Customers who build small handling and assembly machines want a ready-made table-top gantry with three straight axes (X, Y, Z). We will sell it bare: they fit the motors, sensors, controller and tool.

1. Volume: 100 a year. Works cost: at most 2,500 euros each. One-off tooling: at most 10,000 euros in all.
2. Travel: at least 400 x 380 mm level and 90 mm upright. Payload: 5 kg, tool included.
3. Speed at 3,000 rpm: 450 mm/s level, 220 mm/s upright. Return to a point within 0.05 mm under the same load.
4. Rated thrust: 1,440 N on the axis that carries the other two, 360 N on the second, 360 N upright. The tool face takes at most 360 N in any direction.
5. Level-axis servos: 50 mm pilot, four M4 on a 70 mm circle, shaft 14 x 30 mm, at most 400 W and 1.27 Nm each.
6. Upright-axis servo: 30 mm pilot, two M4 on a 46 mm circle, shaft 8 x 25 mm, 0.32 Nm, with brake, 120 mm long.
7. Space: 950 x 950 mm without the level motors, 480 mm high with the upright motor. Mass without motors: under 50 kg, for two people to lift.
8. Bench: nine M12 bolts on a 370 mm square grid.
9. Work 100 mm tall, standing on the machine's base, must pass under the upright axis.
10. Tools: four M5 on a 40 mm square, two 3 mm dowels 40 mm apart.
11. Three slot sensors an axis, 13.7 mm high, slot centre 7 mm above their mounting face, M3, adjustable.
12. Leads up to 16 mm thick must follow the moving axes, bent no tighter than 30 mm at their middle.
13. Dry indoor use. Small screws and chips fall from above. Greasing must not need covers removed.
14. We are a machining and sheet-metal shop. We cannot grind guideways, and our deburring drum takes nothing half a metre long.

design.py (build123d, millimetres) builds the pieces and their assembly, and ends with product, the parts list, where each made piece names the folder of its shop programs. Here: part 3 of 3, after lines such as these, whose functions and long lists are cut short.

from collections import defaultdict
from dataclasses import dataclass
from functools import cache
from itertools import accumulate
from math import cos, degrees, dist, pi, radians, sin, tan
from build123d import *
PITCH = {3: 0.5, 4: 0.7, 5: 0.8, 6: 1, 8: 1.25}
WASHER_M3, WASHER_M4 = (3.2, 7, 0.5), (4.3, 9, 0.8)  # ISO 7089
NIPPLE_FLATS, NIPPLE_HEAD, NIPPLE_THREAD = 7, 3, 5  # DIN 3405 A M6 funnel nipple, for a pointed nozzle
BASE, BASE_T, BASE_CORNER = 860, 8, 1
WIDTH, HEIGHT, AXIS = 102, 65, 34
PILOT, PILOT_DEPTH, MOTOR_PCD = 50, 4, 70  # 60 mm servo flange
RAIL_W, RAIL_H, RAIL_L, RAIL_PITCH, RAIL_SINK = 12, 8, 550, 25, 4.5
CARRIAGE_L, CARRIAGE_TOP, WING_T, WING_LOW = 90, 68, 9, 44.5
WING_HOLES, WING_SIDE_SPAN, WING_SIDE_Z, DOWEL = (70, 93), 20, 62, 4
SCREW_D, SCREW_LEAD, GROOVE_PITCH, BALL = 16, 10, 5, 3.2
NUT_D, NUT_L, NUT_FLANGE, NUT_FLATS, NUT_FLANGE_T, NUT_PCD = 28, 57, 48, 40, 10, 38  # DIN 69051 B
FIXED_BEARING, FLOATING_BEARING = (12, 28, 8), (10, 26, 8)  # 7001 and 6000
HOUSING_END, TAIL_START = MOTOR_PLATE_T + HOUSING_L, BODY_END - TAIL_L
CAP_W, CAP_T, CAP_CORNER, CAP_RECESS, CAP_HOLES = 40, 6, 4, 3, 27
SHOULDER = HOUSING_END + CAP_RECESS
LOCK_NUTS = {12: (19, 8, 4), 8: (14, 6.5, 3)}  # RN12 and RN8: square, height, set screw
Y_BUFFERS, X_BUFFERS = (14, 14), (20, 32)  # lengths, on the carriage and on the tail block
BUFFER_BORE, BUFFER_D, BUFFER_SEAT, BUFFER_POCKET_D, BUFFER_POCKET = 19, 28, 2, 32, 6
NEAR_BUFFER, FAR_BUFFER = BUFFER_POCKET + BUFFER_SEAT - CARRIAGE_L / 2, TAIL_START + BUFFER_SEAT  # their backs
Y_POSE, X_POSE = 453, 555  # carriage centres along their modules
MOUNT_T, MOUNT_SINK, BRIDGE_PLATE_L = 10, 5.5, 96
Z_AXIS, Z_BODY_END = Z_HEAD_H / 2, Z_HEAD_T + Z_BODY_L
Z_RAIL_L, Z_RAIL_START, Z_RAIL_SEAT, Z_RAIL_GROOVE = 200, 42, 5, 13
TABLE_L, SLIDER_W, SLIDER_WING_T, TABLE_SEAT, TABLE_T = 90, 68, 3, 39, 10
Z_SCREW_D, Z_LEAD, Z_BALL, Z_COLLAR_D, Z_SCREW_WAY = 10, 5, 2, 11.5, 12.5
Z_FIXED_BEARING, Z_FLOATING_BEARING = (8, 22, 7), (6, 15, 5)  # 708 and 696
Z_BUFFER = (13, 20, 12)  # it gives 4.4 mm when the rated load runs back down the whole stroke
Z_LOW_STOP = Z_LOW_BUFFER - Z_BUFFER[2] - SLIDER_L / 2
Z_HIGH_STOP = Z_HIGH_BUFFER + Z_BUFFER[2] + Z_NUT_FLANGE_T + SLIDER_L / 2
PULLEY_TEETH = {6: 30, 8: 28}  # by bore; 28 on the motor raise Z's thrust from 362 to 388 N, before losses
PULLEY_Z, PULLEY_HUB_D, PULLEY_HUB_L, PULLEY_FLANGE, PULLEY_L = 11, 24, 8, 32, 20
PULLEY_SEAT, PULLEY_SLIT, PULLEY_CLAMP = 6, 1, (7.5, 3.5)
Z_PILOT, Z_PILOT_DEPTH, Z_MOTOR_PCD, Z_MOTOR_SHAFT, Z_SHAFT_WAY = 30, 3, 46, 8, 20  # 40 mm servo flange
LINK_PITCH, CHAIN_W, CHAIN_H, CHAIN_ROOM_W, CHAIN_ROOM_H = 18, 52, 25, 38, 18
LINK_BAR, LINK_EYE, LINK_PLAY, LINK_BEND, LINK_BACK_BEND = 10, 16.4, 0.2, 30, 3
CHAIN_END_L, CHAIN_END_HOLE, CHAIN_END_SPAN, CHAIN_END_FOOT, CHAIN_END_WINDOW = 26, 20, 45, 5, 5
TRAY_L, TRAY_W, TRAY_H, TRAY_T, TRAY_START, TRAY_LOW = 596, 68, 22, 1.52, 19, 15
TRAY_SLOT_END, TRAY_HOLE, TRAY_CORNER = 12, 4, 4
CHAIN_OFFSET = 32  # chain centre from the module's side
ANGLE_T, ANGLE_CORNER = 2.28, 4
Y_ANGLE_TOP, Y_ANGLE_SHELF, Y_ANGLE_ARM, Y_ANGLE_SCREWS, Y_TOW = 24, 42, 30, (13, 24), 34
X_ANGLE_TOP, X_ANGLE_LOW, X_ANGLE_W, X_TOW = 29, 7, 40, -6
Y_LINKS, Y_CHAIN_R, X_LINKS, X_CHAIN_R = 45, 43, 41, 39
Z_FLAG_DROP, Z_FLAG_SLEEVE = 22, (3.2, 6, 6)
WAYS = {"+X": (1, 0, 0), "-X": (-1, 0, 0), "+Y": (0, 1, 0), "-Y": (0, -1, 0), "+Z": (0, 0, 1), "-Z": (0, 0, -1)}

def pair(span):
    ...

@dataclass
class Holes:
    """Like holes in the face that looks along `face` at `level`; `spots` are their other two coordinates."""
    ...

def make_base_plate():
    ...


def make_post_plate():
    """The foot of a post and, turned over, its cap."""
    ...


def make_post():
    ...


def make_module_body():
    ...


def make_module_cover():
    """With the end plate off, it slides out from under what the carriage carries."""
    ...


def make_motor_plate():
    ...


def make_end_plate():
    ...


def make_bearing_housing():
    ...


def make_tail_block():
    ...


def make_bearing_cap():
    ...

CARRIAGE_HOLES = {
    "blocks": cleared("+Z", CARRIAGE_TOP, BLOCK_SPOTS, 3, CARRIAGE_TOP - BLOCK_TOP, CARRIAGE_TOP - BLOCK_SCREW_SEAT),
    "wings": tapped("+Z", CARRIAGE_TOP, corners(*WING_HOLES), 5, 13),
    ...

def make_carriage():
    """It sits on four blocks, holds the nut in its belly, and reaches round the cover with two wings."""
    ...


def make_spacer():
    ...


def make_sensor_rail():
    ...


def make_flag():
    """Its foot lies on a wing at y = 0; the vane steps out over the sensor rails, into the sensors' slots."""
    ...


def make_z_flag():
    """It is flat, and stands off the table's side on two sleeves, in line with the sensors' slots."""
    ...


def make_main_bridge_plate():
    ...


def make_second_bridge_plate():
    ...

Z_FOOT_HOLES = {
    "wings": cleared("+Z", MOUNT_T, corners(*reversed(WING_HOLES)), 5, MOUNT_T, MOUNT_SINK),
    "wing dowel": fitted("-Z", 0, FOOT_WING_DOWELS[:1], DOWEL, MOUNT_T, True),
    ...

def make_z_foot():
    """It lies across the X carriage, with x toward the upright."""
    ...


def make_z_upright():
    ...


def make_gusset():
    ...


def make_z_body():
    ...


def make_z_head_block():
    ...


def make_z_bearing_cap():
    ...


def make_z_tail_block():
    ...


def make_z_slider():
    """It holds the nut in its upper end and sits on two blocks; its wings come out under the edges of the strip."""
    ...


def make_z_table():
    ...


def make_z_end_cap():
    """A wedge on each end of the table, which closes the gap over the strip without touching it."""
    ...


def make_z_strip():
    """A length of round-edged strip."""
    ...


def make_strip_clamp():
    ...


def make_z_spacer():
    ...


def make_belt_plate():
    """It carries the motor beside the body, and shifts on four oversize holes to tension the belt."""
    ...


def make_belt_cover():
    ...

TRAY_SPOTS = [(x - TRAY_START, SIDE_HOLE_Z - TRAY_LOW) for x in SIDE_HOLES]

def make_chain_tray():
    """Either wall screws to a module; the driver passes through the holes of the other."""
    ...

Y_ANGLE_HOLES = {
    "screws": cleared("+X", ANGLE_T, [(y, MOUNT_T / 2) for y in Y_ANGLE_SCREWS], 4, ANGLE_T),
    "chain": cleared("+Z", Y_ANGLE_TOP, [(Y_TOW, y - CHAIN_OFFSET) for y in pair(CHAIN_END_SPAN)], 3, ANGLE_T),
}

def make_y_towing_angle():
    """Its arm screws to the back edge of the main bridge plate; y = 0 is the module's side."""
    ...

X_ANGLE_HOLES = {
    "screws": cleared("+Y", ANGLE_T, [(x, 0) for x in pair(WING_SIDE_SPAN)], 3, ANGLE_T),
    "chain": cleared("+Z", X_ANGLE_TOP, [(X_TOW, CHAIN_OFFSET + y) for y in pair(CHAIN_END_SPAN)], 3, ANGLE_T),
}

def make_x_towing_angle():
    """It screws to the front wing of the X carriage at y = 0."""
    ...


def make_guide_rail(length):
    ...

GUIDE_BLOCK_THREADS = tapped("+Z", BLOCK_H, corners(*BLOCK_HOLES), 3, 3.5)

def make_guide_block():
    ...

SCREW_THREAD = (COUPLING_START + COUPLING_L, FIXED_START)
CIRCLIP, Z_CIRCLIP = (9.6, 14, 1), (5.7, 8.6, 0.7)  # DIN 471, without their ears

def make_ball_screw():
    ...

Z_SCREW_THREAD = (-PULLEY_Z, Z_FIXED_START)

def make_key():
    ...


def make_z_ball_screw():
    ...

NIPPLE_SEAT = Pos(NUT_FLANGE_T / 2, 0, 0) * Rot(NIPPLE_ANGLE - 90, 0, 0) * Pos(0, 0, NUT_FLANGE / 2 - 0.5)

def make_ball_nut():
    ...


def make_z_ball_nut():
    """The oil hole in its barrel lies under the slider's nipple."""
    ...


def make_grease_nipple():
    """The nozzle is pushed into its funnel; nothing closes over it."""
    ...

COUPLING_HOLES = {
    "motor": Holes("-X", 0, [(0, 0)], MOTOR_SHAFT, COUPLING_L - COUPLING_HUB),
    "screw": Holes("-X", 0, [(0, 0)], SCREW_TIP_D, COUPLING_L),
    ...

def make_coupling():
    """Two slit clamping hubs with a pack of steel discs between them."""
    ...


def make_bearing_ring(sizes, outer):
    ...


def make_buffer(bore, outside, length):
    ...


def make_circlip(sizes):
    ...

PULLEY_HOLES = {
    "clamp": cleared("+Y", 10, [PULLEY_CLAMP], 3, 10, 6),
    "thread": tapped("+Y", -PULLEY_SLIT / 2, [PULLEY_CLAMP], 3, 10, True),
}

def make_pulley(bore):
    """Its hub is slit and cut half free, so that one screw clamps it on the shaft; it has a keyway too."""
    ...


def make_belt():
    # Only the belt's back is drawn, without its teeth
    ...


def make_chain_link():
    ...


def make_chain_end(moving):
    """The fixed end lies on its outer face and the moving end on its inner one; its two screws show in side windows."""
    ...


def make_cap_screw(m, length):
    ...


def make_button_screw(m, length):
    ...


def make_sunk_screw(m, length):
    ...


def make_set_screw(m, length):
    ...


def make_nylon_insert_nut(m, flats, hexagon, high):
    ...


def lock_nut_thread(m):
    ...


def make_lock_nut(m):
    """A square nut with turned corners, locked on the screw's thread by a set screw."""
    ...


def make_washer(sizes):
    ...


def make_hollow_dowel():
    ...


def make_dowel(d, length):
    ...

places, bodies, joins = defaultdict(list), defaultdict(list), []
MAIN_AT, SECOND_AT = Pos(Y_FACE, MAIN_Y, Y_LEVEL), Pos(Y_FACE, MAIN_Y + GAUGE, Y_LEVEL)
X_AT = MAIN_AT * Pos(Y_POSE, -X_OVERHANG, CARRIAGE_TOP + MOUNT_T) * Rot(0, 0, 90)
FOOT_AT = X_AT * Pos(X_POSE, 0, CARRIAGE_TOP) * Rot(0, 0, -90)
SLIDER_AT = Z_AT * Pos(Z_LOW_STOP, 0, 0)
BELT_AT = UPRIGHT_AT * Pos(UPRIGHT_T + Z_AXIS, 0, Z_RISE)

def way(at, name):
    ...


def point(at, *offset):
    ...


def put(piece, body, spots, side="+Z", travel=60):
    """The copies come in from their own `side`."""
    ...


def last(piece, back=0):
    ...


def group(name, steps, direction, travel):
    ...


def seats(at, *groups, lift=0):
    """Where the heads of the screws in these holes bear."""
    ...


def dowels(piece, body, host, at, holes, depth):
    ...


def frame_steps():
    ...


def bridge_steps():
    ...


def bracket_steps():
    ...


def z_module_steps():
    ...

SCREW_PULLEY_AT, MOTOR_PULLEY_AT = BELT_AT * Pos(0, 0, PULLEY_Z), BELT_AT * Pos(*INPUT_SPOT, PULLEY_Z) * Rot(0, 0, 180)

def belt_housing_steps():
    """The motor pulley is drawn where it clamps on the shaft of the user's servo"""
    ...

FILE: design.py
@dataclass
class Chain:
    """A cable chain beside the module `module`, from its tray round the bend to the towing angle."""

    axis: str
    module: Location
    side: int  # of the module
    ahead: int  # the way along the module in which it leaves its fixed end
    tow: Location  # between the moving end's screws
    links: int
    radius: float
    fixed: str
    moving: str

    @property
    def tray(self):
        return self.module * Pos(TRAY_START, self.side * (WIDTH + TRAY_W) / 2, TRAY_LOW)

    @property
    def root(self):
        """The first pin, with x along the lower run."""
        x = TRAY_L / 2 - self.ahead * (TRAY_L / 2 - TRAY_SLOT_END - CHAIN_END_HOLE)
        y = self.side * (CHAIN_OFFSET - TRAY_W / 2)
        return self.tray * Pos(x, y, TRAY_T + CHAIN_H / 2) * Rot(0, 0, 90 - 90 * self.ahead)

    def bends(self, travel=0):
        """The angle at each pin: flat in the tray, evenly round the bend, and straight on to the last pin."""
        x, _, z = (self.root.inverse() * self.tow).position
        goal_x, goal_z = x + CHAIN_END_HOLE + self.ahead * travel, z + CHAIN_H / 2
        span = pi * self.radius / LINK_PITCH
        first, turn = (self.links - span + goal_x / LINK_PITCH) / 2, pi
        for _ in range(40):
            angles = [turn / span * max(0, min(k + 1, first + span) - max(k, first)) for k in range(self.links)]
            headings = list(accumulate(angles))
            first += (goal_x / LINK_PITCH - sum(map(cos, headings))) / 2
            turn -= (goal_z / LINK_PITCH - sum(map(sin, headings))) / (self.links - first - span / 2)
        return [degrees(a) for a in angles]

    @property
    def pins(self):
        """Each link's place, and last the end of the last link."""
        spots = [self.root]
        for angle in self.bends():
            spots[-1] *= Rot(0, -angle, 0)
            spots.append(spots[-1] * Pos(LINK_PITCH, 0, 0))
        return spots

    def link(self, k):
        return f"{self.axis} link {k + 1}" if k >= 0 else self.fixed

    def end_steps(self, body, seat, sheet):
        spots = [seat * Pos(0, y, 0) for y in pair(CHAIN_END_SPAN)]
        yield put("Screw M3x12", body, [s * Pos(0, 0, CHAIN_END_FOOT) for s in spots], travel=35)
        yield put("Nut M3", body, [s * Pos(0, 0, -sheet) * Rot(180, 0, 0) for s in spots], travel=10)

    def steps(self):
        *links, tip = self.pins
        wall = Holes("+Y" if self.side > 0 else "-Y", self.side * (TRAY_T - TRAY_W / 2), TRAY_SPOTS, TRAY_HOLE, TRAY_T)
        # Washers pack out the module's flute behind the tray's wall
        yield put("Washer M4", self.fixed, seats(self.tray, wall, lift=-TRAY_T - WASHER_M4[2]), travel=15)
        yield put("Chain tray", self.fixed, self.tray, wall.face)
        yield put("Washer M3", self.fixed, seats(self.tray, wall), travel=15)
        yield put("Button screw M3x8", self.fixed, seats(self.tray, wall, lift=WASHER_M3[2]), travel=15)
        yield put("Chain fixed end", self.fixed, self.root * Pos(-CHAIN_END_L, 0, 0), travel=30)
        yield from self.end_steps(self.fixed, self.root * Pos(-CHAIN_END_HOLE, 0, -CHAIN_H / 2), TRAY_T)
        end = Location(tip.position, self.root.orientation) * Rot(0, 180, 0)
        for k, spot in enumerate(links):
            step = put("Chain link", self.link(k), spot, "+X", LINK_PITCH)
            joins.append([last("Chain link"), last("Chain link", 1) if k else last("Chain fixed end"), "snap"])
            if k == self.links - 1:  # the last link comes with its bracket on
                step["put"] += put("Chain moving end", self.moving, end)["put"]
            yield step

    def hinges(self):
        """The first link could bend back like the others, but lies on the tray's floor"""
        return [{"name": self.link(k), "type": "hinge", "on": self.link(k - 1), "moves": self.link(k),
                 "at": point(spot, 0, 0, 0), "axis": way(self.root, "-Y"), "limp": True,
                 "range": [-LINK_BACK_BEND - angle if k else 0, LINK_BEND - angle]}
                for k, (spot, angle) in enumerate(zip(self.pins, self.bends()))]

    def last_pin(self):
        return {"between": [self.link(self.links - 1), self.moving], "at": point(self.pins[-1], 0, 0, 0),
                "axis": way(self.root, "-Y")}

    def rolled(self, travel):
        """How far each pin has turned with the axis at `travel`; the last link and the carriage follow."""
        now, drawn = self.bends(travel), self.bends()
        return {self.link(k): round(now[k] - drawn[k], 3) for k in range(self.links - 1)}


Y_ANGLE_AT = MAIN_AT * Pos(Y_POSE + BRIDGE_PLATE_L / 2, -WIDTH / 2, CARRIAGE_TOP)
X_ANGLE_AT = X_AT * Pos(X_POSE, WIDTH / 2, WING_SIDE_Z)
Y_CHAIN = Chain("Y", MAIN_AT, -1, -1, Y_ANGLE_AT * Pos(Y_TOW, -CHAIN_OFFSET, Y_ANGLE_TOP), Y_LINKS, Y_CHAIN_R,
                "frame", "bridge")
X_CHAIN = Chain("X", X_AT, 1, 1, X_ANGLE_AT * Pos(X_TOW, CHAIN_OFFSET, X_ANGLE_TOP), X_LINKS, X_CHAIN_R,
                "bridge", "X carriage")


def gantry_steps():
    yield from frame_steps()
    yield from bridge_steps()
    yield dowels("Dowel 4x10", "X carriage", "Carriage", X_AT * Pos(X_POSE, 0, 0), CARRIAGE_HOLES["dowels"], 5)
    yield from group("Z bracket", bracket_steps(), WAYS["+Z"], 100)
    yield put("Screw M5x16", "X carriage", seats(FOOT_AT, Z_FOOT_HOLES["wings"]))
    yield from z_module_steps()
    yield from belt_housing_steps()
    yield from Y_CHAIN.steps()
    yield from X_CHAIN.steps()
    yield put("Y towing angle", "bridge", Y_ANGLE_AT, "+X")
    yield put("Button screw M4x8", "bridge", seats(Y_ANGLE_AT, Y_ANGLE_HOLES["screws"]))
    yield put("X towing angle", "X carriage", X_ANGLE_AT, "+Y")
    yield put("Button screw M3x8", "X carriage", seats(X_ANGLE_AT, X_ANGLE_HOLES["screws"]))
    for chain in (Y_CHAIN, X_CHAIN):
        yield from chain.end_steps(chain.moving, chain.tow, ANGLE_T)


# Motion


def stroke(pose, near, far):
    """From the carriage's buffer on the bearing cap to the nut on the tail block's buffer."""
    return [HOUSING_END + CAP_T + near - NEAR_BUFFER - pose, FAR_BUFFER - far - NUT_FLANGE_T - CARRIAGE_L / 2 - pose]


Y_RANGE, X_RANGE = stroke(Y_POSE, *Y_BUFFERS), stroke(X_POSE, *X_BUFFERS)
Z_RANGE = [0, Z_LOW_STOP - Z_HIGH_STOP]
MOTOR_RPM = 3000
THRUST = {"Y": 1440, "X": 360, "Z": 360}


def traverse(start, end):
    """Y and X run together from one (y, x) to another, a link at a time, so that both chains roll."""
    distance = max(abs(b - a) for a, b in zip(start, end))
    count = round(distance / LINK_PITCH)
    for k in range(1, count + 1):
        y, x = (a + (b - a) * k / count for a, b in zip(start, end))
        yield {"move": {**Y_CHAIN.rolled(y), **X_CHAIN.rolled(x)}, "steady": True,
               "seconds": round(distance / count / (SCREW_LEAD * MOTOR_RPM / 60) * 1.25, 3)}


def pick_and_place():
    """Lift, fetch from the near corner, set down in the far corner, and come home."""
    near, far = (Y_RANGE[0] + 1, X_RANGE[0] + 1), (Y_RANGE[1] - 1, X_RANGE[1] - 1)
    up, down = ({"move": {"Z": z}, "seconds": 0.6} for z in reversed(Z_RANGE))
    return [up, *traverse((0, 0), near), down, up, *traverse(near, far), down, *traverse(far, (0, 0))]


def slide(name, on, moves, at, axis, travel):
    return {"name": name, "type": "slide", "on": on, "moves": moves, "at": at, "axis": WAYS[axis], "range": travel}


def shaft(name, on, at, axis):
    return {"name": name, "type": "hinge", "on": on, "moves": name, "at": at, "axis": WAYS[axis]}


def screw_couple(screw, axis, lead, between):
    return {"follows": screw, "drive": axis, "ratio": -360 / lead, "between": between, "unit": True}


# Parts list


def made(material, finish, *names):
    return {name: {"folder": name.lower().replace(" ", "_"), "material": material, "finish": finish} for name in names}


def bought(name, material, grams, finish="steel", **more):
    return {"bought": name, "material": material, "grams": grams, "finish": finish, **more}


def female_threads(holes):
    return [{"male": False, "d": holes.tap, "pitch": PITCH[holes.tap], "from": mouth,
             "to": Vector(mouth) - Vector(WAYS[holes.face]) * holes.tap_depth} for mouth in holes.mouths]


def lock_thread(d, start, end):
    return [{"male": True, "d": d, "pitch": 1, "from": [start, 0, 0], "to": [end, 0, 0]}]


def lock_nut(m, grams):
    bore = {"male": False, "d": m, "pitch": 1, "from": [0, 0, 0], "to": [0, 0, LOCK_NUTS[m][1]]}
    return bought(f"support-unit lock nut RN{m}, M{m} x 1", "steel C45", grams, "blackened steel",
                  threads=[bore, *female_threads(lock_nut_thread(m))])


def buffer(bore, outside, length, grams):
    return bought(f"polyurethane buffer ring {bore} x {outside} x {length}, 90 Shore A", "TPU", grams, "black rubber")


def pulley(bore, grams):
    return bought(f"timing pulley 3GT, {PULLEY_TEETH[bore]} teeth, clamping hub, bore {bore} with keyway",
                  "aluminium 6061-T6", grams, ANODISED, threads=female_threads(PULLEY_HOLES["thread"]))


def bearing_rings(name, sold_as, grams):
    return {f"{name} {which} ring": bought(sold_as, BEARING_STEEL, share * grams)
            for which, share in (("outer", 0.7), ("inner", 0.3))}


def standard(kind, norm, *sizes):
    return {f"{kind} {size}": {"bought": f"{norm} {size}", "finish": "stainless steel"} for size in sizes}


BEARING_STEEL, ANODISED = "bearing steel 100Cr6", "anodised aluminium"
GUIDE = "linear guide MGN12, rail 550 with two MGN12C blocks"
BALL_SCREW = "ball screw SFU1610 C7, 628 long, ends machined"
CHAIN = "cable chain 18 x 38 with end brackets"
Z_GUIDE = "linear guide MGN12, rail 200 with two MGN12C blocks, preload Z1"
# The compact Z nut is made to order with its screw
Z_BALL_SCREW = "ball screw 1005 C7, 286 long, ends machined"

if __name__ == "__main__":
    order = list(gantry_steps())
    assembly = Compound(children=[
        *[at * make_base_plate() for at in places["Base plate"]],  # Base plate
        *[at * make_post_plate() for at in places["Post plate"]],  # Post plate
        *[at * make_post() for at in places["Post"]],  # Post
        *[at * make_module_body() for at in places["Module body"]],  # Module body
        *[at * make_module_cover() for at in places["Module cover"]],  # Module cover
        *[at * make_motor_plate() for at in places["Motor plate"]],  # Motor plate
        *[at * make_end_plate() for at in places["End plate"]],  # End plate
        *[at * make_bearing_housing() for at in places["Bearing housing"]],  # Bearing housing
        *[at * make_bearing_cap() for at in places["Bearing cap"]],  # Bearing cap
        *[at * make_tail_block() for at in places["Tail block"]],  # Tail block
        *[at * make_carriage() for at in places["Carriage"]],  # Carriage
        *[at * make_spacer() for at in places["Spacer"]],  # Spacer
        *[at * make_sensor_rail() for at in places["Sensor rail"]],  # Sensor rail
        *[at * make_flag() for at in places["Flag"]],  # Flag

        *[at * make_main_bridge_plate() for at in places["Main bridge plate"]],  # Main bridge plate
        *[at * make_second_bridge_plate() for at in places["Second bridge plate"]],  # Second bridge plate
        *[at * make_z_foot() for at in places["Z foot"]],  # Z foot
        *[at * make_z_upright() for at in places["Z upright"]],  # Z upright
        *[at * make_gusset() for at in places["Gusset"]],  # Gusset
        *[at * make_z_body() for at in places["Z body"]],  # Z body
        *[at * make_z_head_block() for at in places["Z head block"]],  # Z head block
        *[at * make_z_bearing_cap() for at in places["Z bearing cap"]],  # Z bearing cap
        *[at * make_z_tail_block() for at in places["Z tail block"]],  # Z tail block
        *[at * make_z_slider() for at in places["Z slider"]],  # Z slider
        *[at * make_z_table() for at in places["Z table"]],  # Z table
        *[at * make_z_end_cap() for at in places["Z end cap"]],  # Z end cap
        *[at * make_z_strip() for at in places["Z strip"]],  # Z strip
        *[at * make_strip_clamp() for at in places["Strip clamp"]],  # Strip clamp
        *[at * make_z_spacer() for at in places["Z spacer"]],  # Z spacer
        *[at * make_z_flag() for at in places["Z flag"]],  # Z flag
        *[at * make_belt_plate() for at in places["Belt plate"]],  # Belt plate
        *[at * make_belt_cover() for at in places["Belt cover"]],  # Belt cover
        *[at * make_chain_tray() for at in places["Chain tray"]],  # Chain tray
        *[at * make_y_towing_angle() for at in places["Y towing angle"]],  # Y towing angle
        *[at * make_x_towing_angle() for at in places["X towing angle"]],  # X towing angle
        *[at * make_guide_rail(RAIL_L) for at in places["Guide rail"]],  # Guide rail
        *[at * make_guide_block() for at in places["Guide block"]],  # Guide block
        *[at * make_ball_screw() for at in places["Ball screw"]],  # Ball screw
        *[at * make_ball_nut() for at in places["Ball nut"]],  # Ball nut
        *[at * make_grease_nipple() for at in places["Grease nipple"]],  # Grease nipple
        *[at * make_coupling() for at in places["Coupling"]],  # Coupling
        *[at * make_guide_rail(Z_RAIL_L) for at in places["Z guide rail"]],  # Z guide rail
        *[at * make_guide_block() for at in places["Z guide block"]],  # Z guide block
        *[at * make_z_ball_screw() for at in places["Z ball screw"]],  # Z ball screw
        *[at * make_z_ball_nut() for at in places["Z ball nut"]],  # Z ball nut
        *[at * make_belt() for at in places["Belt"]],  # Belt
        *[at * make_chain_link() for at in places["Chain link"]],  # Chain link
        *[at * make_chain_end(False) for at in places["Chain fixed end"]],  # Chain fixed end
        *[at * make_chain_end(True) for at in places["Chain moving end"]],  # Chain moving end
        *[at * make_pulley(PULLEY_SEAT) for at in places["Screw pulley"]],  # Screw pulley
        *[at * make_pulley(Z_MOTOR_SHAFT) for at in places["Motor pulley"]],  # Motor pulley
        *[at * make_key() for at in places["Key"]],  # Key
        *[at * make_buffer(BUFFER_BORE, BUFFER_D, Y_BUFFERS[0]) for at in places["Buffer"]],  # Buffer
        *[at * make_buffer(BUFFER_BORE, BUFFER_D, X_BUFFERS[0]) for at in places["X near buffer"]],  # X near buffer
        *[at * make_buffer(BUFFER_BORE, BUFFER_D, X_BUFFERS[1]) for at in places["X far buffer"]],  # X far buffer
        *[at * make_buffer(*Z_BUFFER) for at in places["Z buffer"]],  # Z buffer
        *[at * make_circlip(CIRCLIP) for at in places["Circlip 10"]],  # Circlip 10
        *[at * make_circlip(Z_CIRCLIP) for at in places["Circlip 6"]],  # Circlip 6
        *[at * make_bearing_ring(FIXED_BEARING, True) for at in places["7001 outer ring"]],  # 7001 outer ring
        *[at * make_bearing_ring(FIXED_BEARING, False) for at in places["7001 inner ring"]],  # 7001 inner ring
        *[at * make_bearing_ring(FLOATING_BEARING, True) for at in places["6000 outer ring"]],  # 6000 outer ring
        *[at * make_bearing_ring(FLOATING_BEARING, False) for at in places["6000 inner ring"]],  # 6000 inner ring
        *[at * make_bearing_ring(Z_FIXED_BEARING, True) for at in places["708 outer ring"]],  # 708 outer ring
        *[at * make_bearing_ring(Z_FIXED_BEARING, False) for at in places["708 inner ring"]],  # 708 inner ring
        *[at * make_bearing_ring(Z_FLOATING_BEARING, True) for at in places["696 outer ring"]],  # 696 outer ring
        *[at * make_bearing_ring(Z_FLOATING_BEARING, False) for at in places["696 inner ring"]],  # 696 inner ring
        *[at * make_lock_nut(FIXED_BEARING[0]) for at in places["Lock nut"]],  # Lock nut
        *[at * make_lock_nut(Z_FIXED_BEARING[0]) for at in places["Z lock nut"]],  # Z lock nut
        *[at * make_nylon_insert_nut(3, 5.5, 2.4, 4) for at in places["Nut M3"]],  # Nut M3
        *[at * make_washer(WASHER_M3) for at in places["Washer M3"]],  # Washer M3
        *[at * make_washer(WASHER_M4) for at in places["Washer M4"]],  # Washer M4
        *[at * make_cap_screw(3, 8) for at in places["Screw M3x8"]],  # Screw M3x8
        *[at * make_cap_screw(3, 10) for at in places["Screw M3x10"]],  # Screw M3x10
        *[at * make_cap_screw(3, 12) for at in places["Screw M3x12"]],  # Screw M3x12
        *[at * make_cap_screw(3, 16) for at in places["Screw M3x16"]],  # Screw M3x16
        *[at * make_cap_screw(3, 25) for at in places["Screw M3x25"]],  # Screw M3x25
        *[at * make_cap_screw(3, 35) for at in places["Screw M3x35"]],  # Screw M3x35
        *[at * make_cap_screw(4, 12) for at in places["Screw M4x12"]],  # Screw M4x12
        *[at * make_cap_screw(4, 16) for at in places["Screw M4x16"]],  # Screw M4x16
        *[at * make_cap_screw(4, 50) for at in places["Screw M4x50"]],  # Screw M4x50
        *[at * make_cap_screw(5, 16) for at in places["Screw M5x16"]],  # Screw M5x16
        *[at * make_cap_screw(5, 20) for at in places["Screw M5x20"]],  # Screw M5x20
        *[at * make_cap_screw(6, 16) for at in places["Screw M6x16"]],  # Screw M6x16
        *[at * make_cap_screw(8, 20) for at in places["Screw M8x20"]],  # Screw M8x20
        *[at * make_button_screw(3, 6) for at in places["Button screw M3x6"]],  # Button screw M3x6
        *[at * make_button_screw(3, 8) for at in places["Button screw M3x8"]],  # Button screw M3x8
        *[at * make_button_screw(3, 16) for at in places["Button screw M3x16"]],  # Button screw M3x16
        *[at * make_button_screw(4, 8) for at in places["Button screw M4x8"]],  # Button screw M4x8
        *[at * make_sunk_screw(3, 8) for at in places["Countersunk screw M3x8"]],  # Countersunk screw M3x8
        *[at * make_sunk_screw(4, 12) for at in places["Countersunk screw M4x12"]],  # Countersunk screw M4x12
        *[at * make_set_screw(3, 3) for at in places["Set screw M3x3"]],  # Set screw M3x3
        *[at * make_set_screw(4, 4) for at in places["Set screw M4x4"]],  # Set screw M4x4
        *[at * make_dowel(3, 10) for at in places["Dowel 3x10"]],  # Dowel 3x10
        *[at * make_dowel(4, 10) for at in places["Dowel 4x10"]],  # Dowel 4x10
        *[at * make_dowel(5, 12) for at in places["Dowel 5x12"]],  # Dowel 5x12
        *[at * make_hollow_dowel() for at in places["Hollow dowel"]],  # Hollow dowel
        *[at * make_washer(Z_FLAG_SLEEVE) for at in places["Flag sleeve"]],  # Flag sleeve
    ])

    product = {
        "name": "Table-top ball-screw gantry, bare axes without motors",
        "yearly": 100,
        "pieces": {
            **made("aluminium 6061-T6", ANODISED, "Base plate", "Post plate", "Motor plate", "Bearing housing",
                   "Tail block", "Carriage", "Main bridge plate", "Second bridge plate", "Z foot", "Z upright",
                   "Gusset", "Z head block", "Z tail block", "Z slider", "Z table", "Belt plate"),
            **made("aluminium 6061-T6", "black anodised aluminium", "Bearing cap", "Z bearing cap"),
            **made("aluminium 6063-T6", ANODISED, "Post", "Module body", "Module cover", "Sensor rail", "Z body"),
            **made("aluminium 5052-H32", ANODISED, "End plate"),
            **made("stainless steel 304", "stainless steel", "Chain tray", "Strip clamp"),
            **made("structural steel S355", "zinc steel", "Y towing angle", "X towing angle", "Flag", "Z flag"),
            **made("stainless spring steel 301", "stainless steel", "Z strip"),
            **made("steel C45", "blackened steel", "Spacer", "Z spacer"),
            **made("PA12", "#dcdad4 plastic", "Belt cover", "Z end cap"),
            "Guide rail": bought(GUIDE, BEARING_STEEL, 358),
            "Guide block": bought(GUIDE, BEARING_STEEL, 34, threads=female_threads(GUIDE_BLOCK_THREADS)),
            "Ball screw": bought(BALL_SCREW, BEARING_STEEL, 820, threads=lock_thread(FIXED_BEARING[0], *SCREW_THREAD)),
            "Ball nut": bought(BALL_SCREW, BEARING_STEEL, 240, threads=[
                {"male": False, "d": 6, "pitch": 1, "from": point(NIPPLE_SEAT, 0, 0, 0),
                 "to": point(NIPPLE_SEAT, 0, 0, -NIPPLE_THREAD - 2)}]),
            "Grease nipple": bought("funnel grease nipple DIN 3405 A M6", "brass C360", 2, "brass", threads=[
                {"male": True, "d": 6, "pitch": 1, "from": [0, 0, 0], "to": [0, 0, -NIPPLE_THREAD]}]),
            "Coupling": bought("clamping disc coupling 39 x 34, bores 14 and 10, 6 Nm", "aluminium 7075-T6", 85,
                               ANODISED, threads=female_threads(COUPLING_HOLES["threads"])),
            "Buffer": buffer(BUFFER_BORE, BUFFER_D, Y_BUFFERS[0], 6),
            "X near buffer": buffer(BUFFER_BORE, BUFFER_D, X_BUFFERS[0], 8),
            "X far buffer": buffer(BUFFER_BORE, BUFFER_D, X_BUFFERS[1], 13),
            "Z buffer": buffer(*Z_BUFFER, 3),
            **bearing_rings("7001", "angular-contact ball bearing 7001A 12 x 28 x 8, paired DF", 21),
            **bearing_rings("708", "angular-contact ball bearing 708A 8 x 22 x 7, paired DF", 12),
            **bearing_rings("6000", "BEARING 6000", 19),
            **bearing_rings("696", "BEARING 696", 4),
            "Lock nut": lock_nut(FIXED_BEARING[0], 14),
            "Z lock nut": lock_nut(Z_FIXED_BEARING[0], 7),
            "Circlip 10": bought("circlip DIN 471 10 x 1", "spring steel", 0.4, "blackened steel", flexible=True),
            "Circlip 6": bought("circlip DIN 471 6 x 0.7", "spring steel", 0.1, "blackened steel", flexible=True),
            "Z guide rail": bought(Z_GUIDE, BEARING_STEEL, 130),
            "Z guide block": bought(Z_GUIDE, BEARING_STEEL, 34, threads=female_threads(GUIDE_BLOCK_THREADS)),
            "Z ball screw": bought(Z_BALL_SCREW, BEARING_STEEL, 147,
                                   threads=lock_thread(Z_FIXED_BEARING[0], *Z_SCREW_THREAD)),
            "Z ball nut": bought(Z_BALL_SCREW, BEARING_STEEL, 62),
            "Screw pulley": pulley(PULLEY_SEAT, 27),
            "Motor pulley": pulley(Z_MOTOR_SHAFT, 24),
            "Key": bought("parallel key DIN 6885 A 2 x 2 x 10", "steel C45", 0.3),
            "Hollow dowel": bought("hollow dowel for M8, 10 x 8.3 x 6", "steel C45", 1.1, "blackened steel"),
            "Flag sleeve": bought("spacer sleeve for M3, 6 x 3.2 x 6", "aluminium 6061-T6", 0.3, ANODISED),
            "Belt": bought("timing belt 201-3GT-9", "rubber CR", 5, "black rubber"),
            "Chain link": bought(CHAIN, "PA6-GF30", 11, "black plastic"),
            "Chain fixed end": bought(CHAIN, "PA6-GF30", 13, "black plastic"),
            "Chain moving end": bought(CHAIN, "PA6-GF30", 14, "black plastic"),
            **standard("Screw", "ISO4762", "M3x8", "M3x10", "M3x12", "M3x16", "M3x25", "M3x35", "M4x12", "M4x16",
                       "M4x50", "M5x16", "M5x20", "M6x16", "M8x20"),
            **standard("Button screw", "ISO7380", "M3x6", "M3x8", "M3x16", "M4x8"),
            **standard("Countersunk screw", "ISO10642", "M3x8", "M4x12"),
            **standard("Set screw", "ISO4026", "M3x3", "M4x4"),
            **standard("Dowel", "ISO2338", "3x10", "4x10", "5x12"),
            **standard("Nut", "ISO10511", "M3"),
            **standard("Washer", "ISO7089", "M3", "M4"),
        },
        "bodies": bodies,
        "joins": joins,  # set screws and the bearing caps' screws also get threadlocker
        "joints": [
            slide("Y", "frame", "bridge", point(MAIN_AT, Y_POSE, 0, AXIS), "+X", Y_RANGE),
            slide("X", "bridge", "X carriage", point(X_AT, X_POSE, 0, AXIS), "+Y", X_RANGE),
            slide("Z", "X carriage", "Z slider", point(SLIDER_AT, 0, 0, Z_AXIS), "+Z", Z_RANGE),
            shaft("main Y screw", "frame", point(MAIN_AT, SHOULDER, 0, AXIS), "+X"),
            shaft("second Y screw", "frame", point(SECOND_AT, SHOULDER, 0, AXIS), "+X"),
            shaft("X screw", "bridge", point(X_AT, SHOULDER, 0, AXIS), "+Y"),
            shaft("Z screw", "X carriage", point(BELT_AT, 0, 0, 0), "+Z"),
            {**shaft("Z input", "X carriage", point(MOTOR_PULLEY_AT, 0, 0, PULLEY_L / 2), "+Z"), "hosted": True},
            *Y_CHAIN.hinges(),
            *X_CHAIN.hinges(),
        ],
        "stops": [
            {"joint": "Y", "at": Y_RANGE[0], "between": ["Buffer-1", "Bearing cap-1"]},
            {"joint": "Y", "at": Y_RANGE[1], "between": ["Ball nut-1", "Buffer-2"]},
            {"joint": "X", "at": X_RANGE[0], "between": ["X near buffer-1", "Bearing cap-3"]},
            {"joint": "X", "at": X_RANGE[1], "between": ["Ball nut-3", "X far buffer-1"]},
            {"joint": "Z", "at": Z_RANGE[0], "between": ["Z slider-1", "Z buffer-2"]},
            {"joint": "Z", "at": Z_RANGE[1], "between": ["Z ball nut-1", "Z buffer-1"]},
        ],
        "loops": [Y_CHAIN.last_pin(), X_CHAIN.last_pin()],
        "couples": [
            screw_couple("main Y screw", "Y", SCREW_LEAD, ["Ball screw-1", "Ball nut-1"]),
            screw_couple("second Y screw", "Y", SCREW_LEAD, ["Ball screw-2", "Ball nut-2"]),
            screw_couple("X screw", "X", SCREW_LEAD, ["Ball screw-3", "Ball nut-3"]),
            screw_couple("Z screw", "Z", Z_LEAD, ["Z ball screw-1", "Z ball nut-1"]),
            {"follows": "Z input", "drive": "Z screw", "between": ["Motor pulley-1", "Screw pulley-1"],
             "ratio": PULLEY_TEETH[PULLEY_SEAT] / PULLEY_TEETH[Z_MOTOR_SHAFT], "belt": "Belt-1"},
        ],
        # The user's servos, at 3000 rpm: 400 W (1.27 Nm, 720 N) on each Y coupling and on X's,
        # and 100 W with a power-off brake (0.32 Nm, 388 N) in the Z motor pulley; without it Z rests on its buffer.
        # The Y chain passes 37 mm in front of the X motor face: whoever fits that servo hangs the chain's end above it.
        "drives": [],
        "part_of": "handling machine, whose builder fits the servo motors, sensors, controller and tool",
        "tools": [{"on": "Z table-1", "at": point(SLIDER_AT, 0, 0, TABLE_SEAT + TABLE_T), "payload_kg": 5}],
        "carries": [{"on": ["Z table-1"], "newtons": 50}],
        "order": order,
        "show": pick_and_place(),
        "spec": {"size": [BASE, BASE, None], "grams": 45000,
                 "mates": [[f"Motor plate-{k}", f"PCD {MOTOR_PCD}"] for k in (1, 2, 3)],
                 "loads": [{"joint": axis, "newtons": thrust} for axis, thrust in THRUST.items()]},
    }
